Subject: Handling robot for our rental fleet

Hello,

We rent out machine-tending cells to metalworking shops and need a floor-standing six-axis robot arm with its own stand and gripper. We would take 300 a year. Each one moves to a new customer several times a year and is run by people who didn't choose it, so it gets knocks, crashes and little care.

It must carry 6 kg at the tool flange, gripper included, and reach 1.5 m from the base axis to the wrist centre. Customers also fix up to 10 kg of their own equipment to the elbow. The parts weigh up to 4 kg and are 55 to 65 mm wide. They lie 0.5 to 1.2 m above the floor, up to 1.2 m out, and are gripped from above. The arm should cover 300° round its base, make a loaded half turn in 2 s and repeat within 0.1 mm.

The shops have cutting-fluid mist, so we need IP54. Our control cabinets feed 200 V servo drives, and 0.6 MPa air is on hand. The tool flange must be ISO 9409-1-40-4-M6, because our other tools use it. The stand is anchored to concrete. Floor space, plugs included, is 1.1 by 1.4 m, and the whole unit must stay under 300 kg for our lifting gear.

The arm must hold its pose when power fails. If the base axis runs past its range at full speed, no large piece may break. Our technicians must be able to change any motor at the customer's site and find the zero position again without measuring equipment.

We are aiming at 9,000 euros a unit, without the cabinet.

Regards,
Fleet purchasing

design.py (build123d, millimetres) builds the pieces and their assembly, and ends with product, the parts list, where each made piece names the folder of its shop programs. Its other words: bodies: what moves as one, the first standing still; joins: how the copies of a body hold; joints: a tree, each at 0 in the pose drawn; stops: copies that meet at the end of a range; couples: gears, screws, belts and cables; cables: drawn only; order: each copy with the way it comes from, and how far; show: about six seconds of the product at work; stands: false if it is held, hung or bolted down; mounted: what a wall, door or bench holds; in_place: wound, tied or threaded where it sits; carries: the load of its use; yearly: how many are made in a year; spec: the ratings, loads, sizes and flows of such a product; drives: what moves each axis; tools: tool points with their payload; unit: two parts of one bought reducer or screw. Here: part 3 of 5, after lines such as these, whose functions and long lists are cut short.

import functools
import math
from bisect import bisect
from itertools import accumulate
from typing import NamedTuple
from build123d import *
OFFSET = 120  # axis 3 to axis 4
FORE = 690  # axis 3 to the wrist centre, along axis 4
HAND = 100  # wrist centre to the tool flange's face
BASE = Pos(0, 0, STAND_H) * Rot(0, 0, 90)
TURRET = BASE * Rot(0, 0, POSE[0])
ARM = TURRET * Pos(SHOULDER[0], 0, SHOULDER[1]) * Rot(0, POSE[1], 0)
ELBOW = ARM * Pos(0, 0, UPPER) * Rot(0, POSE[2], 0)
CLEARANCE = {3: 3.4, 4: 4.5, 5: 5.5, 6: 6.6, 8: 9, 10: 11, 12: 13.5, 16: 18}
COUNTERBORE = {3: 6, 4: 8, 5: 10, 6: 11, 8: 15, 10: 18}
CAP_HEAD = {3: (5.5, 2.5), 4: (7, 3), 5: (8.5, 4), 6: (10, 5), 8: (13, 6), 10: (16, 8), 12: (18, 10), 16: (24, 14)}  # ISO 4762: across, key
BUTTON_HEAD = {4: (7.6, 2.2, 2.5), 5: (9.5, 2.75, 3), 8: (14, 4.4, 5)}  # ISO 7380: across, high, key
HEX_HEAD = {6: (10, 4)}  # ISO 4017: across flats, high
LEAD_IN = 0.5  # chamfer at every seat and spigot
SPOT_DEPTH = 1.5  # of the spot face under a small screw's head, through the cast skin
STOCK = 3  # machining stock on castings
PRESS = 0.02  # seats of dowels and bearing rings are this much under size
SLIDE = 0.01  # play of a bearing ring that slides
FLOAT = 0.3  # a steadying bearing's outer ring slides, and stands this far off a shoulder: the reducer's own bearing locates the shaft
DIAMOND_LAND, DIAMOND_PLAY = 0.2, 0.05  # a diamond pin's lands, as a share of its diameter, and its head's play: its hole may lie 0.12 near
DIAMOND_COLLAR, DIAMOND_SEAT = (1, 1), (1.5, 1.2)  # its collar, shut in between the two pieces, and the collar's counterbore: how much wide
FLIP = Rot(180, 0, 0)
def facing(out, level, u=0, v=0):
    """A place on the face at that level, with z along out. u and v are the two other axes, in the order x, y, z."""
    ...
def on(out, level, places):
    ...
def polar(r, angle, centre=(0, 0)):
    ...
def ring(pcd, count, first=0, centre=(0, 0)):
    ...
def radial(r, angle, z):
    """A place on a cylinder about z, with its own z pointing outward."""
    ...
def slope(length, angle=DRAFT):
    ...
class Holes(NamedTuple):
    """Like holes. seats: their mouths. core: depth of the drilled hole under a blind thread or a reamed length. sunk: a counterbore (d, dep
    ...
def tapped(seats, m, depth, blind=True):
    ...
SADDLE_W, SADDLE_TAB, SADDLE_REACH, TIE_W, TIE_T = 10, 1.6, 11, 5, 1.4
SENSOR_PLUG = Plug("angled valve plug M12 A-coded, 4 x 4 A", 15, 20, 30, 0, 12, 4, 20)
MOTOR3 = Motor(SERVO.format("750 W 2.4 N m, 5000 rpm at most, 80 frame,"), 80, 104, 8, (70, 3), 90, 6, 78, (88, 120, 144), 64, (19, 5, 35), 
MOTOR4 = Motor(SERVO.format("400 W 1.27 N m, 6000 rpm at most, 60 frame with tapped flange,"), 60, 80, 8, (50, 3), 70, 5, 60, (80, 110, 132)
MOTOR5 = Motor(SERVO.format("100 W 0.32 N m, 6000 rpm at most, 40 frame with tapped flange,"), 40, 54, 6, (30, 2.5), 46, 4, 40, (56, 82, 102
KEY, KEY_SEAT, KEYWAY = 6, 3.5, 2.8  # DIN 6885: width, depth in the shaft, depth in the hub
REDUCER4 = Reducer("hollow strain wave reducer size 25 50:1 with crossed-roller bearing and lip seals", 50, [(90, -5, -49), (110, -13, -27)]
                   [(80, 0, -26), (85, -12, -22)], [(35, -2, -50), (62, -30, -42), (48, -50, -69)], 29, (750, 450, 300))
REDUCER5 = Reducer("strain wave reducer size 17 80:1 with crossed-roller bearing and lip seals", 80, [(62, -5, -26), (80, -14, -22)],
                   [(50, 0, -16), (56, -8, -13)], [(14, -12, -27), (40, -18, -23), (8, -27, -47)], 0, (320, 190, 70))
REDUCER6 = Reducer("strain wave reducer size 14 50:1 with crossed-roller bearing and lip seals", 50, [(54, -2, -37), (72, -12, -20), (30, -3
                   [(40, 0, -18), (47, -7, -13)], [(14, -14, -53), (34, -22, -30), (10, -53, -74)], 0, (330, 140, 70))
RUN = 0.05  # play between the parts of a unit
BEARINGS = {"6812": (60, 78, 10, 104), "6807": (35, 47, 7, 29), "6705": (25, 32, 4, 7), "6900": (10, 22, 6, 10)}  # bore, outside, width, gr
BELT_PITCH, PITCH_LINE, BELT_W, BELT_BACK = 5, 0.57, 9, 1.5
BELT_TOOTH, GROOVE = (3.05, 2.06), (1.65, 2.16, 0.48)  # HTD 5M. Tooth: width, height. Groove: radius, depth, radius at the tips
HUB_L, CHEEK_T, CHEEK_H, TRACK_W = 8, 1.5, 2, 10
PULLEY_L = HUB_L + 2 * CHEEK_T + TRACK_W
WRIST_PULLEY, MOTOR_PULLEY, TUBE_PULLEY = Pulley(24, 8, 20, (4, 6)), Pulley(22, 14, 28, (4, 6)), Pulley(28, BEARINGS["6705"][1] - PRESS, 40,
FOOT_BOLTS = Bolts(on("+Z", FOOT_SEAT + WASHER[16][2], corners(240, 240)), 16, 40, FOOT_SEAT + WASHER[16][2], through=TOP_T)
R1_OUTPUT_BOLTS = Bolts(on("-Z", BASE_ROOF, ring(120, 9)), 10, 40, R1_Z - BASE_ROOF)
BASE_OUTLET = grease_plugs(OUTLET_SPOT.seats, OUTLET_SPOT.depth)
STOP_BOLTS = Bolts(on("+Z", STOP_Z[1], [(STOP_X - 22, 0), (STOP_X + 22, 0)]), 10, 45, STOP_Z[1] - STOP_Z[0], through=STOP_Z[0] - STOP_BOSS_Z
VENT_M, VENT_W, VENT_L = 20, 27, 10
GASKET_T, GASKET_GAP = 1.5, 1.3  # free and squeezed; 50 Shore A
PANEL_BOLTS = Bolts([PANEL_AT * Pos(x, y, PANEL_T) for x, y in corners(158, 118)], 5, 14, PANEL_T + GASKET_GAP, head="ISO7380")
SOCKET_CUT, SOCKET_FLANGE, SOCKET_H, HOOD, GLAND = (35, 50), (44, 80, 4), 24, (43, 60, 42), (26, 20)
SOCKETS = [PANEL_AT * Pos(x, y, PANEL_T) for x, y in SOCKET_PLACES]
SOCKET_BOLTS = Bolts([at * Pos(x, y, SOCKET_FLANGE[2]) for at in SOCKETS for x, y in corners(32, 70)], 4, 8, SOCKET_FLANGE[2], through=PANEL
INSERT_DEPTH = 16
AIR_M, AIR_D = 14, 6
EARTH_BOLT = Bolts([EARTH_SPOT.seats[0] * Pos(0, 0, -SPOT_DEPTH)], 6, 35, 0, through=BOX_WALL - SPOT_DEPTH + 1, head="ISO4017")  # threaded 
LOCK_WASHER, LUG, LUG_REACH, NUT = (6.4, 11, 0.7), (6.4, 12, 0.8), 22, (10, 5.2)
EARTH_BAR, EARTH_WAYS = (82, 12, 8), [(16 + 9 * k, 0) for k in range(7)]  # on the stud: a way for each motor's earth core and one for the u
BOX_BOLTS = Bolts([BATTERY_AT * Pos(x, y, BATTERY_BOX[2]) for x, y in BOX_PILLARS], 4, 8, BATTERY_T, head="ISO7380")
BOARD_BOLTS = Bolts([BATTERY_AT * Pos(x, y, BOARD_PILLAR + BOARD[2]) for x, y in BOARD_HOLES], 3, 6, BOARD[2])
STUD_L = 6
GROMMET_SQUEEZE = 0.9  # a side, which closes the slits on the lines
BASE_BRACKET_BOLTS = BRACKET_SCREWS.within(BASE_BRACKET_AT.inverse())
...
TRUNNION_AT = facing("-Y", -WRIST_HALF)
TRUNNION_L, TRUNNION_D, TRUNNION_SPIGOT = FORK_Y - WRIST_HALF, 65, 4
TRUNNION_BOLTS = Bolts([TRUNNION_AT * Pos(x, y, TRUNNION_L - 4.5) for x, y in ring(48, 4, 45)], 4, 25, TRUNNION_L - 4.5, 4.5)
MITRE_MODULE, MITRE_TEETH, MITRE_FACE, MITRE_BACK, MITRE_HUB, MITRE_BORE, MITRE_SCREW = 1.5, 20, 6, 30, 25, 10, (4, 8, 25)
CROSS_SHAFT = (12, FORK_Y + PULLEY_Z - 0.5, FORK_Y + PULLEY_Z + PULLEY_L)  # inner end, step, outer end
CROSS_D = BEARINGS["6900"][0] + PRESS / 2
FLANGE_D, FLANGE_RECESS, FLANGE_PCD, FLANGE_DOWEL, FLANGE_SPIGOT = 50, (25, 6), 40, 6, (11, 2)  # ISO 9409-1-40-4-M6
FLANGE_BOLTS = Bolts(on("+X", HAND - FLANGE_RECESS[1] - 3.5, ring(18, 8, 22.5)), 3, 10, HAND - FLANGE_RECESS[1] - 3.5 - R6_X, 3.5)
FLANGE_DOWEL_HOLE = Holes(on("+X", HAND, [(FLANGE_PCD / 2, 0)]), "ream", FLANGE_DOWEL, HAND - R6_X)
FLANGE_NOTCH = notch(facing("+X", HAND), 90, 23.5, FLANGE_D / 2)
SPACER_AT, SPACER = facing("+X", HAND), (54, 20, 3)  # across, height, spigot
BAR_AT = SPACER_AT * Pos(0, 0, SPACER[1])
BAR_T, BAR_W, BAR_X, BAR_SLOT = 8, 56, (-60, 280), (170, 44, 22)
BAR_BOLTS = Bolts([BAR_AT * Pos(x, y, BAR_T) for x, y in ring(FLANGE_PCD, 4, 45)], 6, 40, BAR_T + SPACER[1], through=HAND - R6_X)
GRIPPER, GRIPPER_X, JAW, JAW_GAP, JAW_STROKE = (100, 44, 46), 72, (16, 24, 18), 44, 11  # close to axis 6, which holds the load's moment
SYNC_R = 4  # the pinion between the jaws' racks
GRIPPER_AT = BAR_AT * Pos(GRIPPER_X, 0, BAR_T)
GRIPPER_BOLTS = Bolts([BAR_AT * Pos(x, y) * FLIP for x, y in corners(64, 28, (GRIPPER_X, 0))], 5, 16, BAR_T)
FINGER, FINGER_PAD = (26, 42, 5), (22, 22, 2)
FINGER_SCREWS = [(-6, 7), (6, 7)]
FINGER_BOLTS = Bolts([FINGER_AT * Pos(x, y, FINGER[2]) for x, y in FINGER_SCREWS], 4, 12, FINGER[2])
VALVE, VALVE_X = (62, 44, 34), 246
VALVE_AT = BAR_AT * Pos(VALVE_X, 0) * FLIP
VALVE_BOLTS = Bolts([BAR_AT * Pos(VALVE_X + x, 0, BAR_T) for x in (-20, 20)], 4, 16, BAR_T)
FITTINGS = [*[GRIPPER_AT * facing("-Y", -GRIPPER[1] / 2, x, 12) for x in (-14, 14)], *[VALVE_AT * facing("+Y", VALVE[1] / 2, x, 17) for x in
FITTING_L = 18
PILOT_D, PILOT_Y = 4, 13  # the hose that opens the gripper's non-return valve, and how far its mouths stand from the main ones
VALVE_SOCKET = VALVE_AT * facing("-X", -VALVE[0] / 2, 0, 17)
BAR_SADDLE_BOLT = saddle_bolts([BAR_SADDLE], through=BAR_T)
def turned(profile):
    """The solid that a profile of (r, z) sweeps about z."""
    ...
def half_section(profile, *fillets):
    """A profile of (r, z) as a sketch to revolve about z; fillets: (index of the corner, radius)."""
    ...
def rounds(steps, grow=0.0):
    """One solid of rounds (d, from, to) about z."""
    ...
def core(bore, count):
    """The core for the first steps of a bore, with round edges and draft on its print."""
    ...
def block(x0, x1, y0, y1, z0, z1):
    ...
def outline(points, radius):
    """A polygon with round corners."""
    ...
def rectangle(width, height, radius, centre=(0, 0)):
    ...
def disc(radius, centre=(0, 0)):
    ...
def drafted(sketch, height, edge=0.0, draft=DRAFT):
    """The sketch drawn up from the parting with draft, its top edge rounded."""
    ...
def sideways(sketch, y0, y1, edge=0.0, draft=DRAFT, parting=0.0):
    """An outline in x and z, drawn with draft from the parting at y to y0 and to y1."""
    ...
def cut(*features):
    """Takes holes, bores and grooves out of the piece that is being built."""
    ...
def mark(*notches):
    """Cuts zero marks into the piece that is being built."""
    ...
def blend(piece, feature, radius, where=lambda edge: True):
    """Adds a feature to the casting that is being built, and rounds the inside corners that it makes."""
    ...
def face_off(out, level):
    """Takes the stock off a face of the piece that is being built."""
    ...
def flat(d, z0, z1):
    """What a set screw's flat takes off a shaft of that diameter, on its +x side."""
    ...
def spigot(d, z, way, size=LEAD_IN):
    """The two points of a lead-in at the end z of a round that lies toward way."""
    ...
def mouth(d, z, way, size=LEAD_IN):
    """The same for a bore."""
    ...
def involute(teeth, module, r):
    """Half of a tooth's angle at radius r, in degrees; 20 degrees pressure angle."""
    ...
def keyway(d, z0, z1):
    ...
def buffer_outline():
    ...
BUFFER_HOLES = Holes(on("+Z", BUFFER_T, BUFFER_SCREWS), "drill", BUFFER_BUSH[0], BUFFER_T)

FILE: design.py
def make_elbow_buffer():
    with BuildPart() as buffer:
        extrude(buffer_outline(), BUFFER_T, dir=(0, 0, 1))
        cut(BUFFER_HOLES)
    return buffer.part


# ================================================================ elbow


def elbow_outline(wall=0.0):
    """The housing from the side: the barrel, the chin that runs forward from it, and the box round axis 4."""
    r, front, top = BARREL_R - wall, ELBOW_FRONT - wall, ELBOW_TOP - wall + bool(wall) * 2
    rear = ELBOW_REAR + 16 if wall else ELBOW_REAR - 8
    chin = math.degrees(math.atan2(ELBOW_CHIN, ELBOW_FRONT) - math.acos(BARREL_R / math.hypot(ELBOW_FRONT, ELBOW_CHIN)))
    touch = polar(r, chin)
    corner, neck = (front, touch[1] + slope(front - touch[0], chin + 90)), (rear, math.sqrt(r * r - rear * rear))
    with BuildSketch() as sketch:
        with BuildLine():
            Polyline(touch, corner, (front, top), (rear, top), neck)
            ThreePointArc(neck, (-r, 0), touch)
        make_face()
        for point, radius in ((corner, 40 - wall), ((front, top), 22 - wall), ((rear, top), 11), (neck, 4)):
            fillet(sketch.vertices().sort_by_distance(point)[0], radius)
    return sketch.sketch


def nose():
    """Round axis 4; it flares into the box, and ends at the box's right wall."""
    root = ELBOW_FRONT - 12
    profile = [(0, root - 14), (NOSE_FLARE[0], root - 14), (NOSE_FLARE[0], root), (NOSE_R, NOSE_FLARE[1]), (NOSE_R, NOSE_X - 4), (NOSE_R - 4, NOSE_X + STOCK - 1), (0, NOSE_X + STOCK + 2)]
    with BuildPart() as part:
        revolve(half_section(profile, (2, 8), (3, 40)), Axis.Z)
        split(bisect_by=Plane.YZ.offset(ELBOW_Y[0] + 1))
    return part.solid()


def lug_outline(angle, reach, half=LUG3_HALF):
    return outline([polar(r, angle + side * half) for r, side in ((BARREL_R - 6, -1), (reach, -1), (reach, 1), (BARREL_R - 6, 1))], 3)


@functools.cache
def elbow_skin():
    with BuildPart() as skin:
        add(sideways(elbow_outline(), *ELBOW_Y, ELBOW_EDGE))
        blend(skin, facing("+X", 0, 0, OFFSET) * nose(), 10)
        for x in PAD_X:
            blend(skin, sideways(rectangle(PAD_W, 24, 6, (x, PAD_TOP - 12)), ELBOW_Y[0] + 10, ELBOW_Y[1] - 10, 3), 3)
        blend(skin, sideways(disc(COLLAR_R), HOUSING_Y - STOCK, CAP_Y + STOCK), 4, lambda edge: abs(edge.center().Y - ELBOW_Y[0]) < 0.01)
        add([sideways(lug_outline(*lug), HOUSING_Y + 1, LUG3_BACK, parting=LUG3_BACK) for lug in zip(LUG3_ANGLES, LUG3_R)])
        add(sideways(rectangle(ACCESS_COVER[0] + 4, ACCESS_COVER[1] + 4, ACCESS_CORNER + 2, ACCESS_MID), ACCESS_Y - STOCK, ELBOW_Y[0] + ELBOW_WALL, parting=ELBOW_Y[0] + ELBOW_WALL, draft=3))
    return skin.solid()


@functools.cache
def elbow_room():
    """One core, open at the cap, the rear, the nose, the window and the reducer's seat."""
    with BuildPart() as room:
        add(sideways(elbow_outline(ELBOW_WALL), ELBOW_Y[0] + ELBOW_WALL, ELBOW_Y[1] - ELBOW_WALL, 3))
        add(facing("+Y", 0) * rounds([(2 * BARREL_R - 6, MOTOR3_Y + STOCK, -100)]), mode=Mode.SUBTRACT)
        add(facing("+Y", 0) * rounds([(2 * BARREL_R - 6, CAP_Y - 12, 120)]), mode=Mode.SUBTRACT)
        add(facing("+Y", 0) * rounds([(CAP_OPENING - 2 * STOCK, 60, CAP_Y + 4 * STOCK), (MOTOR3.pilot[0] - 2 * STOCK, 0, -70)]))
        add([at * rounds([(CLAMP_NOTCH, 60, CAP_Y + 4 * STOCK)]) for at in on("+Y", 0, CLAMP_PLACES)])
        add([core(ELBOW_SEAT, 3), core(NOSE_SEAT, 1)])
        add(NOSE_SEAT.at * rounds([(REDUCER4.pilot - 2 * STOCK, -10, -60), (2 * (NOSE_R - ELBOW_WALL - 2), -48, -125)]))
        extrude(Plane.YZ.offset(ELBOW_REAR - 5 * STOCK) * outline(REAR_WINDOW, 8), 45, dir=(1, 0, 0))
        add(sideways(rectangle(*ACCESS_WINDOW, ACCESS_CORNER, ACCESS_MID), ACCESS_Y - 4 * STOCK, ELBOW_Y[0] + ELBOW_WALL + 4, parting=ELBOW_Y[0] + ELBOW_WALL + 4))
    return room.solid()


ELBOW_HOLES = [R3_CASE_BOLTS.thread, R3_CASE_PIN.tight(), CAP_BOLTS.thread, ACCESS_BOLTS.thread, R4_CASE_BOLTS.thread, R4_CASE_PIN.tight(), PLATE_BOLTS.thread, REAR_BOLTS.thread,
               *[pins.tight() for pins in PLATE_PINS]]

def make_elbow_housing():
    with BuildPart() as elbow:
        add(elbow_skin())
        add(elbow_room(), mode=Mode.SUBTRACT)
        face_off("-Y", HOUSING_Y)
        face_off("+Y", CAP_Y)
        face_off("+X", NOSE_X)
        add(block(ELBOW_REAR - 20, ELBOW_REAR, -120, 120, REAR_SILL, 240), mode=Mode.SUBTRACT)
        add(ACCESS_AT * block(-ACCESS_COVER[0] / 2 - 3, ACCESS_COVER[0] / 2 + 3, -ACCESS_COVER[1] / 2 - 3, ACCESS_COVER[1] / 2 + 3, 0, 2 * STOCK), mode=Mode.SUBTRACT)
        cut(ELBOW_SEAT, CAP_SEAT, MOTOR3_SEAT, NOSE_SEAT, MOTOR4_RELIEF)
        cut(*ELBOW_HOLES, *ELBOW_JIG_HOLES, *ELBOW_CLAMP_HOLES)
        mark(COLLAR_NOTCH, NOSE_NOTCH)
    return elbow.part


ACCESS_UNION_HOLE = tapped([ACCESS_AT.inverse() * AIR_ELBOW], AIR_M, ACCESS_COVER[2], False)


def make_access_cover():
    with BuildPart() as cover:
        extrude(rectangle(*ACCESS_COVER[:2], ACCESS_CORNER), ACCESS_COVER[2], dir=(0, 0, 1))
        cut(ACCESS_BOLTS.within(ACCESS_AT).clearance, ACCESS_UNION_HOLE, Holes([ACCESS_AT.inverse() * HARNESS_GLAND_AT], "drill", HARNESS_GLAND[0] + 0.3, ACCESS_COVER[2]))
    return cover.part


CAP_ROOM = CAP_OPENING - 2 * CAP_WALL
ELBOW_CAP = [(0, CAP_H - CAP_WALL), (CAP_ROOM / 2, CAP_H - CAP_WALL), (CAP_ROOM / 2, -CAP_SPIGOT), *spigot(CAP_OPENING - 0.1, -CAP_SPIGOT, 1), (CAP_OPENING / 2 - 0.05, 0),
             (CAP_D / 2, 0), (CAP_D / 2, CAP_H - 1.5), (CAP_D / 2 - 1.5, CAP_H), (0, CAP_H)]


def make_elbow_cap():
    with BuildPart() as cap:
        revolve(half_section(ELBOW_CAP), Axis.Z)
        cut(CAP_BOLTS.within(CAP_AT).clearance)
    return cap.part


def plate_outline():
    return rectangle(*PLATE_SIZE, PLATE_CORNER, PLATE_MID)


def motor_slots():
    """Where the fourth motor slides to tension its belt: (y, z, width)."""
    places = [(MOTOR4_PLACE, MOTOR4.pilot[0] + 0.2), *[((seat.position.Y, seat.position.Z), CLEARANCE[5]) for seat in MOTOR4_BOLTS.seats]]
    return [(*polar(BELT4_SLIDE[1], BELT4_ANGLE, place), width) for place, width in places]


PLATE_HOLES = [PLATE_BOLTS.clearance, Holes(REAR_BOLTS.lowered(REAR_SEAT_T), "drill", CLEARANCE[5], PLATE_T), Holes(on("+X", ELBOW_REAR, PLATE_DOWELS), "ream", PLATE_DOWEL, PLATE_T)]


def make_elbow_motor_plate():
    with BuildPart() as plate:
        with BuildSketch(Plane.YZ.offset(PLATE_X)):
            add(plate_outline())
            for y, z, width in motor_slots():
                with Locations((y, z)):
                    SlotCenterToCenter(BELT4_SLIDE[0], width, rotation=BELT4_ANGLE, mode=Mode.SUBTRACT)
        extrude(amount=PLATE_T)
        cut(TUBE_BEARING_SEAT, *PLATE_HOLES, *PLATE_FITTING_HOLES)
    return plate.part


REAR_AT = facing("-X", PLATE_X, *PLATE_MID)
REAR_DEPTH = PLATE_X - REAR_COVER_X


def rear_dome(wall=0.0):
    """The rear cover's hood, or the room under it, from the flange's machining stock up."""
    w, h, c = PLATE_SIZE[0] / 2 - HOOD_SHIFT - 1 - wall, PLATE_SIZE[1] / 2 - 1 - wall, REAR_CHAMFER - 0.6 * wall
    base = outline([(w, h - c), (w - c, h), (c - w, h), (-w, h - c), (-w, c - h), (c - w, -h), (w - c, -h), (w, c - h)], 28 - wall)
    return Pos(HOOD_SHIFT, 0, -2) * drafted(base, REAR_DEPTH + 2 - wall, 13 - wall, REAR_TAPER)


def rear_cover_casting():
    with BuildPart() as cover:
        add(Pos(0, 0, -2) * drafted(rectangle(*PLATE_SIZE, PLATE_CORNER), REAR_FLANGE_T + 2, draft=2))
        blend(cover, rear_dome(), 2)
        add(rear_dome(REAR_WALL), mode=Mode.SUBTRACT)
    return cover.solid()


REAR_COVER_HOLES = Holes(on("-Z", 0, REAR_BOLTS.within(REAR_AT).places), "drill", CLEARANCE[5], REAR_FLANGE_T)
REAR_COVER_SPOTS = Holes(on("+Z", REAR_FLANGE_T, REAR_BOLTS.within(REAR_AT).places), "spot", COUNTERBORE[5], SPOT_DEPTH)


def make_rear_cover():
    with BuildPart() as cover:
        add(rear_cover_casting())
        face_off("-Z", 0)
        cut(REAR_COVER_HOLES, REAR_COVER_SPOTS)
    return cover.part


TUBE_STEP, TUBE_SHOULDER, TUBE_NECK, TUBE_TIP = (x - DRIVE_TUBE_X[0] for x in DRIVE_TUBE_X[1:])
TUBE_SEAT, TUBE_JOURNAL = TUBE_PULLEY.bore - 0.02, BEARINGS["6807"][0] + PRESS / 2
DRIVE_TUBE = [*spigot(TUBE_SEAT, 0, 1), (TUBE_SEAT / 2, TUBE_STEP), *spigot(TUBE_JOURNAL, TUBE_STEP, 1, 0.3), (TUBE_JOURNAL / 2, TUBE_SHOULDER), (DRIVE_TUBE_D / 2, TUBE_SHOULDER), (DRIVE_TUBE_D / 2, TUBE_NECK),
              (TUBE_JOURNAL / 2, TUBE_NECK), *spigot(TUBE_JOURNAL, TUBE_TIP, -1)[::-1], *mouth(DRIVE_TUBE_BORE, TUBE_TIP, -1), *mouth(DRIVE_TUBE_BORE, 0, 1)[::-1]]
DRIVE_TUBE_FLATS = [(TUBE_PULLEY.bore, TUBE_STEP - HUB_L - 0.5, TUBE_STEP - 0.5), (INPUT4_BORE, TUBE_NECK + 4, TUBE_TIP - 4)]
DRIVE_TUBE_AT = Location(Plane((DRIVE_TUBE_X[0], 0, OFFSET), (0, *polar(1, BELT4_ANGLE + TUBE_TURN)), (1, 0, 0)))


def make_drive_tube():
    with BuildPart() as tube:
        revolve(half_section(DRIVE_TUBE), Axis.Z)
        add([flat(*size) for size in DRIVE_TUBE_FLATS], mode=Mode.SUBTRACT)
    return tube.part


def make_drive_tube_guard():
    """It stands still, between the bearing's seat in the motor plate and the reducer's seat in the nose."""
    (tube, bell, flange), (rear, flare, wide, step, front) = [d / 2 for d in GUARD_D], GUARD_X
    with BuildPart() as guard:
        revolve(half_section([*spigot(2 * tube, rear, 1), (tube, flare), (bell, wide), (bell, step), *spigot(2 * flange, step, 1), (flange, front),
                              (bell - GUARD_WALL, front), (bell - GUARD_WALL, wide), (tube - GUARD_WALL, flare), (tube - GUARD_WALL, rear)]), Axis.Z)
    return guard.part


TUBE4_JOURNAL = (BEARINGS["6705"][0] - SLIDE, TUBE4[2] + 8)  # across, to
CABLE_TUBE_4 = [*spigot(TUBE4_JOURNAL[0], TUBE4[2], 1), (TUBE4_JOURNAL[0] / 2, TUBE4_JOURNAL[1]), (TUBE4[0] / 2, TUBE4_JOURNAL[1] + 1), *spigot(TUBE4[0], NECK_FLOOR, -1)[::-1],
                *mouth(TUBE4[1], NECK_FLOOR, -1), *mouth(TUBE4[1], TUBE4[2], 1, 0.3)[::-1]]


def make_axis_4_cable_tube():
    with BuildPart() as tube:
        revolve(half_section(CABLE_TUBE_4), Axis.Z)
    return tube.part


# ================================================================ forearm

NECK_END = NECK_X[1] + NECK_SPIGOT[1]
NECK = [*mouth(REDUCER4.output[0][0], NECK_X[0], 1)[::-1], (NECK_FLANGE[0] / 2 - 1, NECK_X[0]), (NECK_FLANGE[0] / 2, NECK_X[0] + 1), (NECK_FLANGE[0] / 2, NECK_FLANGE[1] - 4),
        (NECK_FLANGE[0] / 2 - 4, NECK_FLANGE[1]), (NECK_D / 2, NECK_FLANGE[1]), (NECK_D / 2, NECK_X[1]), (NECK_SPIGOT[0] / 2 - 0.01, NECK_X[1]), *spigot(NECK_SPIGOT[0] - 0.02, NECK_END, -1)[::-1],
        *mouth(NECK_BORE, NECK_END, -1), (NECK_BORE / 2, NECK_FLOOR), *mouth(TUBE4[0] + 0.1, NECK_FLOOR, -1), (TUBE4[0] / 2 + 0.05, R4_X), (REDUCER4.output[0][0] / 2, R4_X)]
NECK_FILLETS = [(NECK.index((NECK_D / 2, NECK_FLANGE[1])), NECK_FILLET)]
NECK_AT = facing("+X", 0)
NECK_HOLES = [Holes([NECK_AT.inverse() * seat * FLIP for seat in R4_OUTPUT_BOLTS.lowered(R4_OUTPUT_BOLTS.grip)], "drill", CLEARANCE[5], R4_OUTPUT_BOLTS.grip),
              FORK_BOLTS.within(NECK_AT).thread, R4_OUTPUT_PIN.within(NECK_AT).tight(), NECK_PIN.within(NECK_AT).tight()]
NECK_GLAND_HOLE, NECK_MARK = TOOL_LINES_HOLE._replace(seats=[NECK_AT.inverse() * TOOL_LINES_AT]), NECK_NOTCH._replace(at=NECK_AT.inverse() * NECK_NOTCH.at)


def make_neck():
    with BuildPart() as neck:
        revolve(half_section(NECK, *NECK_FILLETS), Axis.Z)
        cut(*NECK_HOLES, NECK_GLAND_HOLE)
        mark(NECK_MARK)
    return neck.part


def racetrack(rear, r, corner):
    """Round about the bend axis, square at the rear."""
    with BuildSketch() as sketch:
        with BuildLine():
            Polyline((0, r), (rear, r), (rear, -r), (0, -r))
            ThreePointArc((0, -r), (r, 0), (0, r))
        make_face()
        fillet(sketch.vertices().group_by(Axis.X)[0], corner)
    return sketch.sketch


@functools.cache
def fork_skin():
    rear = NECK_X[1] - STOCK - slope(FORK_R)
    with BuildPart() as skin:
        extrude(Plane.XZ * Pos(FORE, 0) * racetrack(rear - FORE, FORK_R, FORK_CORNER), FORK_Y + 10, both=True)
        half = drafted(outline([(rear, -FORK_Y - 4), (FORE + 90, -FORK_Y - 4), (FORE + 90, FORK_Y + 4), (rear, FORK_Y + 4)], 5), FORK_R + 2)
        add(half.fuse(half.mirror(Plane.XY)), mode=Mode.INTERSECT)
    return skin.solid()


@functools.cache
def fork_room():
    """One core: the motor room with its windows, the neck's hole and the gap between the cheeks."""
    x0, x1, half_w, half_h, corner = FORK_ROOM
    with BuildPart() as room:
        extrude(Plane.YZ.offset(x0) * rectangle(2 * half_w, 2 * half_h, corner), x1 - x0, dir=(1, 0, 0))
        extrude(Plane.XZ * rectangle(SIDE_WINDOW[1] - SIDE_WINDOW[0], 2 * SIDE_WINDOW[2], SIDE_WINDOW[3], (sum(SIDE_WINDOW[:2]) / 2, 0)), FORK_Y + 4 * STOCK, both=True)
        extrude(Plane.YZ.offset(x1) * rectangle(*FRONT_WINDOW), FORK_THROAT - x1, dir=(1, 0, 0))
        add([block(FORK_THROAT, FORE + FORK_R + 10, -FORK_GAP, FORK_GAP, -FORK_R - 1, FORK_R + 1), facing("+X", 0) * rounds([(NECK_BORE - 2 * STOCK, NECK_X[1] - 4 * STOCK, x0 + 1)])])
        add(facing("+Y", 0, FORE, 0) * rounds([(REDUCER5.pilot - 2 * STOCK, -FORK_Y - 4 * STOCK, FORK_Y + 4 * STOCK)]))
    return room.solid()


FORK_HOLES = [Holes([seat * FLIP for seat in FORK_BOLTS.lowered(FORK_BOLTS.grip)], "drill", CLEARANCE[6], FORK_BOLTS.grip), R5_CASE_BOLTS.thread, RETAINER_BOLTS.thread,
              NECK_PIN.sliding(), R5_CASE_PIN.tight(R5_CASE_BOLTS.through), CHEEK_ZERO_HOLE, *[bolts.thread for bolts in MOTOR_PLATE_BOLTS + COVER_BOLTS]]
FORK_JIG_HOLES = [LID_BOLTS.thread, FORK_SADDLE_BOLTS.thread]


def make_fork():
    with BuildPart() as fork:
        add(fork_skin())
        add(fork_room(), mode=Mode.SUBTRACT)
        face_off("+Y", FORK_Y)
        face_off("-Y", -FORK_Y)
        face_off("-X", NECK_X[1])
        cut(FORK_SEAT, FORK_BACK_FACE, LEFT_CHEEK_SEAT, RIGHT_CHEEK_SEAT)
        cut(*FORK_HOLES, *FORK_JIG_HOLES)
    return fork.part


def make_fork_lid():
    with BuildPart() as lid:
        extrude(rectangle(*LID, 5), LID_T, dir=(0, 0, 1))
        cut(LID_BOLTS.within(LID_AT).clearance)
    return lid.part


def side_dome(wall=0.0):
    """The side cover's hood, or the room under it: steep at the flange, rolling over into a flat crown, with a long ramp at the rear."""
    rows = [(-2, DOME_R, DOME_REAR[0]), (COVER_FLANGE + 1 - 0.6 * wall, DOME_R - 0.5, DOME_REAR[0] + 0.5), (COVER_H - wall, DOME_R - slope(COVER_H, DOME_TAPER), DOME_REAR[1])]
    with BuildPart() as dome:
        loft([Pos(0, 0, z) * racetrack(rear + wall, r - wall, 22 - wall) for z, r, rear in rows], ruled=True)
        fillet(dome.edges().group_by(Axis.Z)[-1], 12 - wall)
    return dome.solid()


def side_cover_casting():
    with BuildPart() as cover:
        add(Pos(0, 0, -2) * drafted(racetrack(*COVER_OUTLINE), COVER_FLANGE + 2, draft=2))
        add(side_dome())
        add(side_dome(COVER_WALL), mode=Mode.SUBTRACT)
    return cover.solid()


SIDE_COVER_HOLES = Holes(on("-Z", 0, COVER_SCREWS), "drill", CLEARANCE[4], COVER_FLANGE)


def make_side_cover():
    with BuildPart() as cover:
        add(side_cover_casting())
        face_off("-Z", 0)
        cut(SIDE_COVER_HOLES)
    return cover.part


GASKET_WINDOW = (DOME_REAR[0] + COVER_WALL, DOME_R - COVER_WALL, 18)


def make_side_gasket():
    with BuildPart() as gasket:
        with BuildSketch():
            add(racetrack(*COVER_OUTLINE))
            add(racetrack(*GASKET_WINDOW), mode=Mode.SUBTRACT)
            with Locations(*COVER_SCREWS):
                Circle(CLEARANCE[4] / 2, mode=Mode.SUBTRACT)
        extrude(amount=GASKET_T)
    return gasket.part


def make_wrist_motor_plate():
    with BuildPart() as plate:
        with BuildSketch():
            RectangleRounded(*MOTOR_PLATE[:2], 4)
            Circle(MOTOR5.pilot[0] / 2 + 0.15, mode=Mode.SUBTRACT)
            with Locations(*MOTOR5.screws(2)):
                Circle(CLEARANCE[4] / 2, mode=Mode.SUBTRACT)
            with Locations(*MOTOR_PLATE_SLOTS), Locations((WRIST_SLIDE[1], 0)):
                SlotCenterToCenter(WRIST_SLIDE[0], CLEARANCE[4], mode=Mode.SUBTRACT)
        extrude(amount=MOTOR_PLATE[2])
    return plate.part


def make_bearing_retainer():
    with BuildPart() as retainer:
        with BuildSketch():
            Circle(RETAINER[0] / 2)
            Circle(RETAINER[1] / 2, mode=Mode.SUBTRACT)
            with Locations(*RETAINER_SCREWS):
                Circle(CLEARANCE[4] / 2, mode=Mode.SUBTRACT)
        extrude(amount=RETAINER[2])
    return retainer.part


# ================================================================ wrist and gripper bar

WRIST_HOLES = [Holes([seat * FLIP for seat in R5_OUTPUT_BOLTS.lowered(R5_OUTPUT_BOLTS.grip)], "drill", CLEARANCE[4], R5_OUTPUT_BOLTS.grip), TRUNNION_BOLTS.thread, R6_CASE_BOLTS.thread,
               R5_OUTPUT_PIN.tight(), R6_CASE_PIN.tight(), WRIST_ZERO_HOLE]


def wrist_outline(front):
    with BuildSketch() as sketch:
        Circle(WRIST_HALF)
        Rectangle(front, 2 * WRIST_HALF, align=(Align.MIN, Align.CENTER))
    return sketch.sketch


def make_wrist_housing():
    with BuildPart() as wrist:
        extrude(Plane.XZ * wrist_outline(WRIST_SHOULDER), WRIST_HALF, both=True)
        with BuildSketch(Plane.YZ.offset(WRIST_SHOULDER)):
            Circle(REDUCER6.flange / 2)
        extrude(amount=WRIST_NOSE - WRIST_SHOULDER)
        cut(WRIST_LEFT_SEAT, WRIST_RIGHT_SEAT, WRIST_NOSE_SEAT)
        cut(*WRIST_HOLES)
        mark(WRIST_NOTCH)
    return wrist.part


SMALL_SEAT, SMALL_W, JOURNAL, JOURNAL_W = BEARINGS["6900"][1] - PRESS / 2, BEARINGS["6900"][2], BEARINGS["6812"][0] + PRESS, BEARINGS["6812"][2] + FLOAT
TRUNNION = [*spigot(GEAR_ROOM - 0.02, -TRUNNION_SPIGOT, 1), (GEAR_ROOM / 2 - 0.01, 0), (TRUNNION_D / 2, 0), (TRUNNION_D / 2, TRUNNION_L - JOURNAL_W), (JOURNAL / 2, TRUNNION_L - JOURNAL_W),
            *spigot(JOURNAL, TRUNNION_L, -1)[::-1], *mouth(SMALL_SEAT, TRUNNION_L, -1), (SMALL_SEAT / 2, TRUNNION_L - SMALL_W), (9.5, TRUNNION_L - SMALL_W),
            (9.5, SMALL_W - TRUNNION_SPIGOT), (SMALL_SEAT / 2, SMALL_W - TRUNNION_SPIGOT), *mouth(SMALL_SEAT, -TRUNNION_SPIGOT, 1)[::-1]]


def make_trunnion():
    with BuildPart() as trunnion:
        revolve(half_section(TRUNNION), Axis.Z)
        cut(TRUNNION_BOLTS.within(TRUNNION_AT).clearance)
    return trunnion.part


def cross_profile(grind=0.0):
    inner, step, outer = CROSS_SHAFT
    large, small = CROSS_D + 2 * grind, WRIST_PULLEY.bore + 2 * grind
    return [(0, inner), *spigot(large, inner, 1, LEAD_IN + grind), *spigot(large, step, -1, LEAD_IN + grind)[::-1], (small / 2, step), *spigot(small, outer, -1, LEAD_IN + grind)[::-1], (0, outer)]


CROSS_FLATS = [(MITRE_BORE, MITRE_SCREW[2] - 4, MITRE_SCREW[2] + 4), (WRIST_PULLEY.bore, CROSS_SHAFT[1] + 1, CROSS_SHAFT[1] + 9)]


def make_cross_shaft():
    with BuildPart() as shaft:
        revolve(half_section(cross_profile()), Axis.Z)
        add([flat(*size) for size in CROSS_FLATS], mode=Mode.SUBTRACT)
    return shaft.part


TOOL_FLANGE = [(0, R6_X - FLANGE_SPIGOT[1]), *spigot(FLANGE_SPIGOT[0] - 0.02, R6_X - FLANGE_SPIGOT[1], 1), (FLANGE_SPIGOT[0] / 2 - 0.01, R6_X), *spigot(FLANGE_D, R6_X, 1), *spigot(FLANGE_D, HAND, -1)[::-1],
               *mouth(FLANGE_RECESS[0], HAND, -1), (FLANGE_RECESS[0] / 2, HAND - FLANGE_RECESS[1]), (0, HAND - FLANGE_RECESS[1])]
TOOL_FLANGE_HOLES = [FLANGE_BOLTS.within(NECK_AT).clearance, BAR_BOLTS.within(NECK_AT).thread, FLANGE_DOWEL_HOLE._replace(seats=[NECK_AT.inverse() * FLANGE_DOWEL_HOLE.seats[0]]),
                     R6_OUTPUT_PIN.within(NECK_AT).tight()]
FLANGE_MARK = FLANGE_NOTCH._replace(at=NECK_AT.inverse() * FLANGE_NOTCH.at)


def make_tool_flange():
    with BuildPart() as flange:
        revolve(half_section(TOOL_FLANGE), Axis.Z)
        cut(*TOOL_FLANGE_HOLES)
        mark(FLANGE_MARK)
    return flange.part


TOOL_SPACER = [(0, -SPACER[2]), *spigot(FLANGE_RECESS[0] - 0.03, -SPACER[2], 1), (FLANGE_RECESS[0] / 2 - 0.015, 0), *spigot(SPACER[0], 0, 1), *spigot(SPACER[0], SPACER[1], -1)[::-1], (0, SPACER[1])]
SPACER_HOLES = [Holes(on("+Z", SPACER[1], BAR_BOLTS.within(BAR_AT).places), "drill", CLEARANCE[BAR_BOLTS.m], SPACER[1]), Holes(on("+Z", SPACER[1], [(FLANGE_PCD / 2, 0)]), "ream", FLANGE_DOWEL, SPACER[1])]


def make_tool_spacer():
    with BuildPart() as spacer:
        revolve(half_section(TOOL_SPACER), Axis.Z)
        cut(*SPACER_HOLES)
    return spacer.part


BAR_HOLES = [*[Holes(on("+Z", BAR_T, bolts.within(BAR_AT).places), "drill", CLEARANCE[bolts.m], BAR_T) for bolts in (BAR_BOLTS, GRIPPER_BOLTS, VALVE_BOLTS)],
             Holes(on("+Z", BAR_T, [(FLANGE_PCD / 2, 0)]), "ream", FLANGE_DOWEL - PRESS, BAR_T), BAR_SADDLE_BOLT.within(BAR_AT).thread]


def bar_outline():
    with BuildSketch() as sketch:
        with Locations((sum(BAR_X) / 2, 0)):
            RectangleRounded(BAR_X[1] - BAR_X[0], BAR_W, 10)
        with Locations((BAR_SLOT[0], 0)):
            SlotOverall(*BAR_SLOT[1:], mode=Mode.SUBTRACT)
    return sketch.sketch


def make_gripper_bar():
    with BuildPart() as bar:
        extrude(bar_outline(), BAR_T, dir=(0, 0, 1))
        cut(*BAR_HOLES)
    return bar.part


FINGER_HOLES = Holes(on("+Z", FINGER[2], FINGER_SCREWS), "drill", CLEARANCE[4], FINGER[2])


def make_finger():
    width, length, thickness = FINGER
    with BuildPart() as finger:
        extrude(rectangle(width, length, 3, (0, length / 2)), thickness, dir=(0, 0, 1))
        cut(FINGER_HOLES)
    return finger.part


def make_finger_pad():
    with BuildPart() as pad:
        extrude(rectangle(*FINGER_PAD[:2], 2), FINGER_PAD[2], dir=(0, 0, 1))
    return pad.part


# ================================================================ bought parts


def hexagon(across, z0, z1):
    return Solid.extrude(Face(Wire.make_polygon([(*p, z0) for p in ring(across / math.cos(math.pi / 6), 6)])), (0, 0, z1 - z0))


@functools.cache
def screw(head, m, length):
    tip = [(0, -length), (m / 2 - 0.4, -length), (m / 2, 0.4 - length), (m / 2, 0)]
    with BuildPart() as part:
        if head == "ISO4762":
            (across, key), high = CAP_HEAD[m], m
            revolve(half_section([*tip, (across / 2, 0), (across / 2, 0.9 * m), (0.45 * across, m), (0, m)]), Axis.Z)
        elif head == "ISO7380":
            across, high, key = BUTTON_HEAD[m]
            revolve(half_section([*tip, (across / 2, 0), (across / 2, 0.15 * high), (0.45 * across, 0.4 * high), (0.21 * across, high), (0, high)]), Axis.Z)
        else:
            high, key = 0, m / 2
            revolve(half_section([*tip, (0, 0)]), Axis.Z)
        if head == "ISO4017":
            add(hexagon(HEX_HEAD[m][0], 0, HEX_HEAD[m][1]))
        else:
            add(hexagon(key, high - (0.55 * high or 2), high), mode=Mode.SUBTRACT)
    return part.part


def washer(inside, outside, thickness):
    with BuildPart() as part:
        Cylinder(outside / 2, thickness, align=(Align.CENTER, Align.CENTER, Align.MIN))
        Hole(inside / 2)
    return part.part


def dowel(d, length):
    with BuildPart() as pin:
        revolve(half_section([(0, 0), *spigot(d, 0, 1), *spigot(d, length, -1)[::-1], (0, length)]), Axis.Z)
    return pin.part


def diamond_pin(d, length):
    """Shank and collar are its lower half; the head keeps two lands, toward +y and -y."""
    head, land, shank = d - DIAMOND_PLAY, DIAMOND_LAND * d, length / 2
    collar, under = d + DIAMOND_COLLAR[0], shank - DIAMOND_SEAT[1]
    over = under + DIAMOND_COLLAR[1]
    flank = [(land / 2, math.sqrt(head ** 2 - land ** 2) / 2), (0.35 * d, 0), (land / 2, -math.sqrt(head ** 2 - land ** 2) / 2), (land / 2, -d), (d, -d), (d, d), (land / 2, d)]
    with BuildPart() as pin:
        revolve(half_section([(0, 0), *spigot(d, 0, 1), (d / 2, under), (collar / 2, under), (collar / 2, over), (head / 2, over), *spigot(head, length, -1)[::-1], (0, length)]), Axis.Z)
        with BuildSketch(Plane.XY.offset(over)):
            Polygon(*flank[::-1], align=None)
            mirror(about=Plane.YZ)
        extrude(amount=length - over, mode=Mode.SUBTRACT)
    return pin.part


def o_ring(groove):
    with BuildPart() as part:
        Torus((groove.ring + groove.cord) / 2, groove.cord / 2)
    return part.part


def bearing(name, part):
    inside, outside, width, _ = BEARINGS[name]
    race = inside + 0.32 * (outside - inside)
    return washer(inside, race, width) if part == "inner" else washer(race + 2 * RUN, outside, width)


def lip_seal(shaft, outside, width):
    r, rim = shaft / 2 - 0.1, outside / 2 + 0.1
    with BuildPart() as seal:
        revolve(half_section([(rim, 0), (rim, width), (r + 1, width), (r, 2), (r + 1, 1), (r + 2.5, 1), (r + 2.5, width - 2), (rim - 2, width - 2), (rim - 2, 0)]), Axis.Z)
    return seal.part


def grommet(wall):
    inside, hole, flange, lip = GROMMET
    with BuildPart() as part:
        add(rounds([(flange, 0, lip), (hole, 0, -wall), (flange, -wall, -wall - lip)]))
        Hole(inside / 2)
    return part.part


def bush(inside, across, flange, lip, length):
    with BuildPart() as part:
        add(rounds([(flange, 0, lip), (across, 0, -length)]))
        Hole(inside / 2)
    return part.part


def split_grommet(holes, hole, length, flange=0, lip=0, key=0):
    """holes: (d, place) of each line."""
    with BuildPart() as part:
        add(rounds([(hole + 2 * GROMMET_SQUEEZE, 0, -length), *([(flange, 0, lip)] if flange else [])]))
        if key:
            add(Pos(-hole / 2, 0) * rounds([(key, 0, -length)]))
        add([Pos(*place) * rounds([(d, lip, -length)]) for d, place in holes], mode=Mode.SUBTRACT)
    return part.part

def dog(k):
    with BuildPart() as part:
        add(rounds([(DOG_D[k], 0, DOG_H), (DOG_CORE[k] - 0.05, 0, -DOG_SPIGOT)]))
        Hole(CLEARANCE[DOG1_BOLT.m] / 2)
    return part.part


def saddle(size):
    eye, half = size.eye(Location()), TIE_W / 2
    with BuildPart() as part:
        add([block(-SADDLE_W / 2, SADDLE_W / 2, -SADDLE_W / 2, SADDLE_REACH, 0, SADDLE_TAB), block(-SADDLE_W / 2, SADDLE_W / 2, SADDLE_REACH - half, SADDLE_REACH + half, 0, size.high),
             eye * rounds([(size.bundle + 2 * TIE_T, -half, half)])])
        add([eye * rounds([(size.bundle, -half, half)]), rounds([(CLEARANCE[4], 0, SADDLE_TAB)])], mode=Mode.SUBTRACT)
    return part.part


def clip():
    """A P-clip; its loop lies toward -x, and the hose runs along y."""
    width, tab, reach, high = CLIP
    with BuildPart() as part:
        add([block(-reach, width / 2, -width / 2, width / 2, 0, tab), facing("+Y", 0, -reach, high) * rounds([(2 * high - 0.2, -width / 2, width / 2)])])
        add([facing("+Y", 0, -reach, high) * rounds([(AIR_D + 0.2, -width, width)]), rounds([(CLEARANCE[4], 0, tab)])], mode=Mode.SUBTRACT)
    return part.part


SOCKET_END = -PLATE_T - 2 - WRIST_PLUG[3]


def wrist_socket():
    m, collar, high = WRIST_SOCKET
    with BuildPart() as part:
        add(rounds([(m, 0, -PLATE_T), (collar, 0, high), (WRIST_PLUG[0], 0, SOCKET_END)]))
    return part.part


def wrist_plug():
    """Coupling nut, shell and gland."""
    m, across, length, depth = WRIST_PLUG
    with BuildPart() as part:
        add(rounds([(across, 0, 0.3 * length), (across - 2, 0, 0.8 * length), (across - 5, 0, length)]))
        add(rounds([(m, 0, depth)]), mode=Mode.SUBTRACT)
    return part.part


def nipple():
    with BuildPart() as part:
        revolve(half_section([(0, -5.5), (NIPPLE_M / 2, -5.5), (NIPPLE_M / 2, 3), (2.2, 5), (3.25, 7.5), (2, 10), (0, 10)]), Axis.Z)
        add(hexagon(7, 0, 3))
        Hole(0.8)
    return part.part


def fitting(m, both=False):
    """A push-in fitting for 6 mm hose; both: a bulkhead union with a mouth at each end."""
    with BuildPart() as part:
        add([hexagon(m + 4, 0, 5), rounds([(min(m + 4, 12), 0, FITTING_L), (m, 0, -FITTING_L if both else -5)])])
        Hole(AIR_D / 2 if both else 1.5)
    return part.part


def branched_fitting(reach):
    """An M5 fitting with a second mouth, for the pilot hose. Its body reaches so far toward +y, and turns on the stem clear of the bar's edge."""
    with BuildPart() as part:
        add([hexagon(8, 0, 7), rounds([(5, 0, -5)]), block(-6, 6, -6, reach, 7, 15), rounds([(9, 15, FITTING_L)]), Pos(0, PILOT_Y) * rounds([(7, 15, FITTING_L)])])
        add(Pos(0, PILOT_Y) * rounds([(2, 12, FITTING_L)]), mode=Mode.SUBTRACT)
        Hole(1.5)
    return part.part


def pillar(m, length):
    with BuildPart() as part:
        add([hexagon(CAP_HEAD[m][0], 0, length), rounds([(m, 0, -STUD_L)])])
        add(rounds([(m, length, length - min(length - 2, 10))]), mode=Mode.SUBTRACT)
    return part.part


def nut():
    with BuildPart() as part:
        add(hexagon(NUT[0], 0, NUT[1]))
        Hole(EARTH_BOLT.m / 2)
    return part.part


def lug():
    """A ring terminal; its crimp barrel lies toward -x."""
    with BuildPart() as part:
        add([washer(*LUG), block(-12, -5, -2, 2, 0, LUG[2]), facing("-X", 0, 0, 2.5) * rounds([(5.5, 11, LUG_REACH)])])
    return part.part


def earth_bar():
    length, width, high = EARTH_BAR
    with BuildPart() as part:
        add(block(-width / 2, length - width / 2, -width / 2, width / 2, 0, high))
        cut(Holes(on("+Z", high, [(0, 0)]), "drill", LUG[0], high), Holes(on("+Z", high, EARTH_WAYS), "drill", 4, high - 2))
    return part.part


def harness_gland():
    m, across, high, length, _ = HARNESS_GLAND
    with BuildPart() as part:
        add([hexagon(across, 0, 6), rounds([(m, 0, -length), (across - 2, 6, high)])])
        Hole(GROMMET[0] / 2)
    return part.part


def gland_nut():
    with BuildPart() as part:
        add(hexagon(HARNESS_GLAND[1], 0, HARNESS_GLAND[4]))
        Hole(HARNESS_GLAND[0] / 2)
    return part.part


def gland():
    with BuildPart() as part:
        add([hexagon(TOOL_GLAND[0], 0, 4), rounds([(TOOL_LINES_HOLE.d, 0, -8), (TOOL_GLAND[0] - 2, 4, TOOL_GLAND[1])])])
        Hole(TOOL_GLAND[2] / 2)
    return part.part


def vent():
    with BuildPart() as part:
        extrude(rectangle(VENT_W, VENT_W, 3), 4, dir=(0, 0, 1))
        add(rounds([(VENT_M, 0, -VENT_L)]))
        add([block(-9, 9, y - 1, y + 1, 3, 4) for y in (-7, 0, 7)], mode=Mode.SUBTRACT)
    return part.part


def socket():
    """Size 6B bulkhead housing with its insert."""
    with BuildPart() as part:
        extrude(rectangle(*SOCKET_FLANGE[:2], 5), SOCKET_FLANGE[2], dir=(0, 0, 1))
        extrude(rectangle(*HOOD[:2], 6), SOCKET_H, dir=(0, 0, 1))
        extrude(rectangle(SOCKET_CUT[0] - 2, SOCKET_CUT[1] - 4, 3), INSERT_DEPTH, dir=(0, 0, -1))
        cut(Holes(on("+Z", SOCKET_FLANGE[2], SOCKET_BOLTS.within(SOCKETS[0]).places[:4]), "drill", CLEARANCE[4], SOCKET_FLANGE[2]))
    return part.part


HOOD_OUTLET = facing("-Y", -HOOD[1] / 2, 0, SOCKET_H + HOOD[2] / 2)


def hood():
    """Side-entry hood with its gland and the lever that locks it on the housing."""
    with BuildPart() as part:
        add(Pos(0, 0, SOCKET_H) * drafted(rectangle(*HOOD[:2], 8), HOOD[2], 6, 2))
        with Locations(HOOD_OUTLET):
            add([rounds([(GLAND[0] + 2, -4, 4), (GLAND[0] - 3, 4, GLAND[1])]), hexagon(GLAND[0], 6, 14)])
        add([block(side * (HOOD[0] / 2 + 0.5) - 1.5, side * (HOOD[0] / 2 + 0.5) + 1.5, -5, 28, SOCKET_H + 1, SOCKET_H + 9) for side in (-1, 1)])
    return part.part


def motor_section(motor, across):
    """A square whose corners are cut back to pass the screws."""
    with BuildSketch() as sketch:
        Rectangle(across, across)
        Rectangle(motor.relief, motor.relief, rotation=45, mode=Mode.INTERSECT)
        fillet(sketch.vertices(), 2)
    return sketch.sketch


def rotor_rounds(motor):
    d, shoulder, length = motor.shaft
    stator, brake, encoder = motor.lengths
    return [(d, length, shoulder), (d + 4, shoulder, 4 - brake), (0.5 * motor.body, -motor.flange - 6, 10 - stator),  # shaft, magnets
            (0.65 * motor.body, -stator - 8, -stator - 12), (6, 4 - brake, -brake - 8), (0.4 * motor.cap, -brake - 8, -brake - 10)]  # brake disc, code disc


PLUG_SCREW = (2, 4)  # a flat plug's screws: thread, length in the motor


def tongue(size, grow=0.0):
    """Of a flat plug; it lies off centre, so that it goes in one way only."""
    return block(-size.size / 2 - grow, size.size / 2 + grow, -3 - grow, 5 + grow, -size.depth - grow, 0)


def add_socket(size, seat):
    if size.flat:
        add(seat * block(-size.across / 2, size.across / 2, -7, 7, -size.rise - 3, 0))
        add([seat * tongue(size, 0.1), *[seat * at * rounds([(PLUG_SCREW[0], 0, -PLUG_SCREW[1] - 1)]) for at in size.screws]], mode=Mode.SUBTRACT)
    else:
        add(seat * rounds([(size.across, 0, -size.rise - 3)]))
        add(seat * rounds([(size.size, 0, -size.depth)]), mode=Mode.SUBTRACT)


def motor_stator(motor):
    with BuildPart() as stator:
        with BuildSketch():
            Rectangle(motor.frame, motor.frame)
            Circle(motor.corner / 2, mode=Mode.INTERSECT)
            with Locations(*motor.screws()):
                Circle((CLEARANCE[motor.m] if motor.key else motor.m) / 2, mode=Mode.SUBTRACT)
        extrude(amount=-motor.flange)
        extrude(motor_section(motor, motor.body), motor.lengths[0], dir=(0, 0, -1))
        add(rounds([(motor.pilot[0], 0, motor.pilot[1])]))
        add_socket(motor.plugs[0], motor.sockets()[0])
        add(rounds(rotor_rounds(motor), RUN), mode=Mode.SUBTRACT)
    return stator.part


def motor_brake(motor):
    with BuildPart() as brake:
        extrude(Pos(0, 0, -motor.lengths[0]) * motor_section(motor, motor.body), motor.lengths[1] - motor.lengths[0], dir=(0, 0, -1))
        chamfer(brake.edges().group_by(Axis.Z)[0] + brake.edges().group_by(Axis.Z)[-1], 0.8)
        add(rounds(rotor_rounds(motor), RUN), mode=Mode.SUBTRACT)
    return brake.part


def motor_encoder(motor):
    _, start, end = motor.lengths
    with BuildPart() as encoder:
        revolve(half_section([(0, -start), (motor.cap / 2, -start), (motor.cap / 2, -end), (0, -end)], (2, motor.cap / 16)), Axis.Z)
        add_socket(motor.plugs[1], motor.sockets()[1])
        add(rounds(rotor_rounds(motor), 0.3), mode=Mode.SUBTRACT)
    return encoder.part


def key_place(motor):
    return facing("+X", motor.shaft[0] / 2 - KEY_SEAT, 0, motor.shaft[2] - 3 - motor.key / 2) * Rot(0, 0, 90)


def key(motor):
    with BuildPart() as part:
        with BuildSketch():
            SlotOverall(motor.key, KEY)
        extrude(amount=KEY)
    return part.part


def shaft_thread(motor):
    return tapped([Pos(0, 0, motor.shaft[2])], 6, 16)


def motor_rotor(motor):
    d, shoulder, length = motor.shaft
    with BuildPart() as rotor:
        add(rounds(rotor_rounds(motor)))
        chamfer(rotor.edges().sort_by(Axis.Z)[-1], LEAD_IN)
        add(key_place(motor) * key(motor) if motor.key else flat(d, shoulder + 1, length), mode=Mode.SUBTRACT)
        if motor.key:
            cut(shaft_thread(motor))
    return rotor.part


def plug(size):
    across, high = size.across, size.high
    with BuildPart() as part:
        if size.flat:
            extrude(rectangle(across, size.reach, 1.5, (0, size.reach / 2 - 7)), 2 * high - 1, dir=(0, 0, 1))
            add([tongue(size), *[at * rounds([(PLUG_SCREW[0], -PLUG_SCREW[1], 0), (3.5, high, 2 * high)]) for at in size.screws]])
        else:
            add(rounds([(size.size, -size.depth, 0), (across, 0, high / 3), (0.8 * across, 0, high + 0.42 * across)]))
        add(facing("+Y", 0, 0, high) * rounds([(8.5 if size.flat else 0.7 * across, 0, size.reach)]))
    return part.part


def reducer_case(unit, holes):
    with BuildPart() as case:
        add(rounds(unit.case))
        add([rounds(unit.output, RUN), rounds(unit.input, RUN)], mode=Mode.SUBTRACT)
        cut(*holes)
    return case.part


def reducer_output(unit, holes, centre=None):
    with BuildPart() as output:
        add(rounds(unit.output))
        chamfer(output.edges().sort_by(Axis.Z)[-1], LEAD_IN)
        add(rounds(unit.input, RUN), mode=Mode.SUBTRACT)
        add(rounds([centre or (unit.hollow or unit.input[0][0] + 2 * RUN, 0, unit.input[0][1] - 1)]), mode=Mode.SUBTRACT)
        cut(*holes)
    return output.part


def reducer_input(unit, *cuts):
    with BuildPart() as shaft:
        add(rounds(unit.input))
        chamfer(shaft.edges().sort_by(Axis.Z)[0], LEAD_IN)
        if unit.hollow:
            Hole(unit.hollow / 2)
        add(list(cuts), mode=Mode.SUBTRACT)
    return shaft.part


def input_gear(unit, motor):
    """The reducer's input gear, bored for the motor's shaft."""
    end = unit.input[-1][2]
    floor = end + motor.shaft[2] - motor.shaft[1] + 1
    return reducer_input(unit, rounds([(motor.shaft[0], end, floor), (CLEARANCE[6], floor, 0)]), keyway(motor.shaft[0], end, floor))


def hole_tools(holes):
    return [seat * turned(holes.profile()) for seat in holes.seats]


def pulley_outline(size):
    """Round grooves that open outward over rounded tips."""
    radius, depth, tip = GROOVE
    groove_r, tip_r, step = size.r - depth + radius, size.r - tip, 360 / size.teeth
    half = math.degrees(math.acos((groove_r ** 2 + tip_r ** 2 - (radius + tip) ** 2) / (2 * groove_r * tip_r)))

    def corner(mid, side):
        groove, centre, rim = Vector(*polar(groove_r, mid)), Vector(*polar(tip_r, mid + side * half)), Vector(*polar(size.r, mid + side * half))
        flank = centre + (groove - centre).normalized() * tip
        return [flank, centre + (flank + rim - 2 * centre).normalized() * tip, rim]

    arcs = []
    for mid in (k * step for k in range(size.teeth)):
        before, after = corner(mid, -1), corner(mid, 1)
        arcs += [before[::-1], [before[0], polar(size.r - depth, mid), after[0]], after, [after[2], polar(size.r, mid + step / 2), polar(size.r, mid + step - half)]]
    return Face(Wire([Edge.make_three_point_arc(*points) for points in arcs]))


def pulley(size):
    """The hub ends in a nose that touches only a shoulder or a bearing's inner ring."""
    with BuildPart() as wheel:
        extrude(Pos(0, 0, HUB_L) * pulley_outline(size), PULLEY_L - HUB_L, dir=(0, 0, 1))
        add(rounds([(size.bore + 3.6, 0, HUB_L), (size.hub, 0.8, HUB_L)]))
        if size.cheeks:
            add([rounds([(2 * (size.r + CHEEK_H), z, z + CHEEK_T)]) for z in (HUB_L, PULLEY_L - CHEEK_T)])
        add(turned([(0, 0), *mouth(size.bore, 0, 1), *mouth(size.bore, PULLEY_L, -1, 0.3)[::-1], (0, PULLEY_L)]), mode=Mode.SUBTRACT)
        cut(size.hole)
    return wheel.part


def belt_loop(size, grow):
    """The line that far outside both pulleys, from the first one's far side."""
    first, second, far = size.first.r + grow, size.second.r + grow, (size.centres, 0)
    up = math.degrees(math.acos((first - second) / size.centres))
    return Wire([Edge.make_three_point_arc((-first, 0), polar(first, -135), polar(first, -up)), Edge.make_line(polar(first, -up), polar(second, -up, far)),
                 Edge.make_three_point_arc(polar(second, -up, far), polar(second, 0, far), polar(second, up, far)), Edge.make_line(polar(second, up, far), polar(first, up)),
                 Edge.make_three_point_arc(polar(first, up), polar(first, 135), (-first, 0))])


def belt(size):
    """The small fillets at the teeth's roots are left off"""
    width, high = BELT_TOOTH
    pitch_line, count = belt_loop(size, PITCH_LINE), size.length // BELT_PITCH
    teeth = [Location(Plane(pitch_line @ (k / count), pitch_line % (k / count), (0, 0, 1))) for k in range(count)]
    tooth = Pos(0, PITCH_LINE + high / 2 - 0.6) * rectangle(width, high + 1.2, width / 2 - 0.01).face()
    with BuildPart() as part:
        with BuildSketch():
            add(Face(belt_loop(size, BELT_BACK), [belt_loop(size, 0)]))
            add([at * tooth for at in teeth])
        extrude(amount=BELT_W)
    return part.part


MITRE_THREAD = tapped([radial(MITRE_HUB / 2, 0, MITRE_SCREW[2])], MITRE_SCREW[0], MITRE_HUB / 2 - 2, False)


def mitre_gear():
    """The apex is the origin; the hub lies toward +z."""
    m, pitch = MITRE_MODULE, MITRE_MODULE * MITRE_TEETH / 2
    cone, slant = pitch * math.sqrt(2), math.sqrt(0.5)
    toe = 1 - MITRE_FACE / cone

    def point(rise, side, size):
        across = side * (cone + rise) * math.radians(involute(MITRE_TEETH / slant, m, cone + rise))
        rise -= across * across / (2 * cone)
        return Vector(pitch + rise * slant, across, pitch - rise * slant) * size

    def tooth_end(size):
        left, right = ([point(rise, side, size) for rise in (-1.5 * m, 0, m)] for side in (1, -1))
        return Wire([Edge.make_three_point_arc(*left), Edge.make_line(left[2], right[2]), Edge.make_three_point_arc(*right[::-1]), Edge.make_line(right[0], left[0])])

    root = (pitch - 1.25 * m * slant, pitch + 1.25 * m * slant)
    with BuildPart() as gear:
        revolve(half_section([(MITRE_BORE / 2, root[1] * toe * 0.98), (root[0] * toe * 0.98, root[1] * toe * 0.98), (root[0] * 1.02, root[1] * 1.02), (MITRE_HUB / 2, root[1] + 2),
                              (MITRE_HUB / 2, MITRE_BACK), (MITRE_BORE / 2, MITRE_BACK)]), Axis.Z)
        tooth = Solid.make_loft([tooth_end(toe), tooth_end(1)], ruled=True)
        add([Rot(0, 0, 360 * k / MITRE_TEETH) * tooth for k in range(MITRE_TEETH)])
        cut(MITRE_THREAD)
    return gear.part


def jaw_solid(grow=0.0, travel=0.0):
    """A gripper jaw with its rack and T-guide; grown and drawn out by its travel, the room that it runs in."""
    x0, x1, top = JAW_GAP / 2 - travel, JAW_GAP / 2 + JAW[0], GRIPPER[2]
    boxes = [(x0, x1, -JAW[1] / 2, JAW[1] / 2, top - 10, top + JAW[2]), (x0, x1, -JAW[1] / 2 - 3, JAW[1] / 2 + 3, top - 10, top - 4), (-4 - travel, x1, SYNC_R, SYNC_R + 4, top - 16, top - 10.5),
             (x0, x1, SYNC_R, SYNC_R + 4, top - 12, top - 8)]
    first, *others = [block(a, b, c - grow, d + grow, e - grow, f + grow) for a, b, c, d, e, f in boxes]
    return first.fuse(*others).clean()


def gripper_pinion(grow=0.0):
    return rounds([(2 * (SYNC_R - RUN), GRIPPER[2] - 16, GRIPPER[2] - 10.5)], grow)


GRIPPER_THREADS = [GRIPPER_BOLTS.within(GRIPPER_AT).thread, tapped([GRIPPER_AT.inverse() * at for at in FITTINGS[:2]], 5, 6)]
VALVE_THREADS = [VALVE_BOLTS.within(VALVE_AT).thread, tapped([VALVE_AT.inverse() * at for at in FITTINGS[2:]], 5, 6)]


def gripper_body():
    with BuildPart() as part:
        extrude(rectangle(*GRIPPER[:2], 3), GRIPPER[2], dir=(0, 0, 1))
        for turn in (0, 180):
            add(Rot(0, 0, turn) * jaw_solid(RUN, JAW_STROKE), mode=Mode.SUBTRACT)
        add(gripper_pinion(2 * RUN), mode=Mode.SUBTRACT)
        cut(*GRIPPER_THREADS)
    return part.part


def gripper_jaw():
    with BuildPart() as part:
        add(jaw_solid())
        cut(FINGER_BOLTS.thread)
    return part.part


def valve():
    with BuildPart() as part:
        extrude(rectangle(*VALVE[:2], 3), VALVE[2], dir=(0, 0, 1))
        chamfer(part.edges().group_by(Axis.Z)[-1], 2)
        cut(*VALVE_THREADS, Holes([VALVE_AT.inverse() * VALVE_SOCKET], "drill", SENSOR_PLUG.size, SENSOR_PLUG.depth))
    return part.part


# ================================================================ where the small parts go

# name: (body, frame, bolts). Cap screws are class 12.9, button heads 10.9; all screws and set screws go in with medium thread locker.
SCREWS = {
    "Foot bolt": ("base", BASE, FOOT_BOLTS),
    "Stop block screw": ("base", BASE, STOP_BOLTS),
    "Connector plate screw": ("base", BASE, PANEL_BOLTS),
    "Socket screw": ("base", BASE, SOCKET_BOLTS),
    "Earth screw": ("base", BASE, EARTH_BOLT),
    "Battery box screw": ("base", BASE, BOX_BOLTS),
    "Board screw": ("base", BASE, BOARD_BOLTS),
    "Base bracket screw": ("base", BASE, BASE_BRACKET_BOLTS),
    "Reducer 1 output screw": ("base", BASE, R1_OUTPUT_BOLTS),
    "Base grease plug": ("base", BASE, BASE_OUTLET),
    "Reducer 1 case screw": ("turret", TURRET, R1_CASE_BOLTS),
    "Centre gear screw": ("centre gear", TURRET, GEAR_BOLTS),
    "Adapter screw": ("turret", TURRET, ADAPTER_BOLTS),
    "Motor 1 screw": ("turret", TURRET, MOTOR1_BOLTS),
    "Pinion screw": ("rotor 1", TURRET, PINION_BOLT),
    "Turret dog screw": ("turret", TURRET, DOG1_BOLT),
    "Zeroing hole screw": ("turret", TURRET, ZERO_BOLT),
    "Turret plug": ("turret", TURRET, LOBE_PLUG),
    "Pointer screw": ("turret", TURRET, POINTER_BOLTS),
    "Bracket screw": ("turret", TURRET, BRACKET_BOLTS),
    "Reducer 2 case screw": ("turret", TURRET, R2_CASE_BOLTS),
    "Motor 2 screw": ("turret", TURRET, MOTOR2_BOLTS),
    "Input gear 2 screw": ("rotor 2", TURRET, INPUT2_BOLT),
    "Reducer 2 output screw": ("upper arm", ARM, R2_OUTPUT_BOLTS),
    "Reducer 3 output screw": ("upper arm", ARM, R3_OUTPUT_BOLTS),
    "Hub cover screw": ("upper arm", ARM, HUB_COVER_BOLTS),
    "Arm dog screw": ("upper arm", ARM, DOG2_BOLT),
    "Buffer screw": ("upper arm", ARM, BUFFER_BOLTS),
    "Clip screw": ("upper arm", ARM, CLIP_BOLTS),
    "Hub grease plug": ("upper arm", ARM, HUB_OUTLETS),
    "Hub saddle screw": ("upper arm", ARM, HUB_SADDLE_BOLTS),
    "Arm earth screw": ("upper arm", ARM, ARM_EARTH_BOLT),
    "Reducer 3 case screw": ("elbow", ELBOW, R3_CASE_BOLTS),
    "Motor 3 screw": ("elbow", ELBOW, MOTOR3_BOLTS),
    "Input gear 3 screw": ("rotor 3", ELBOW, INPUT3_BOLT),
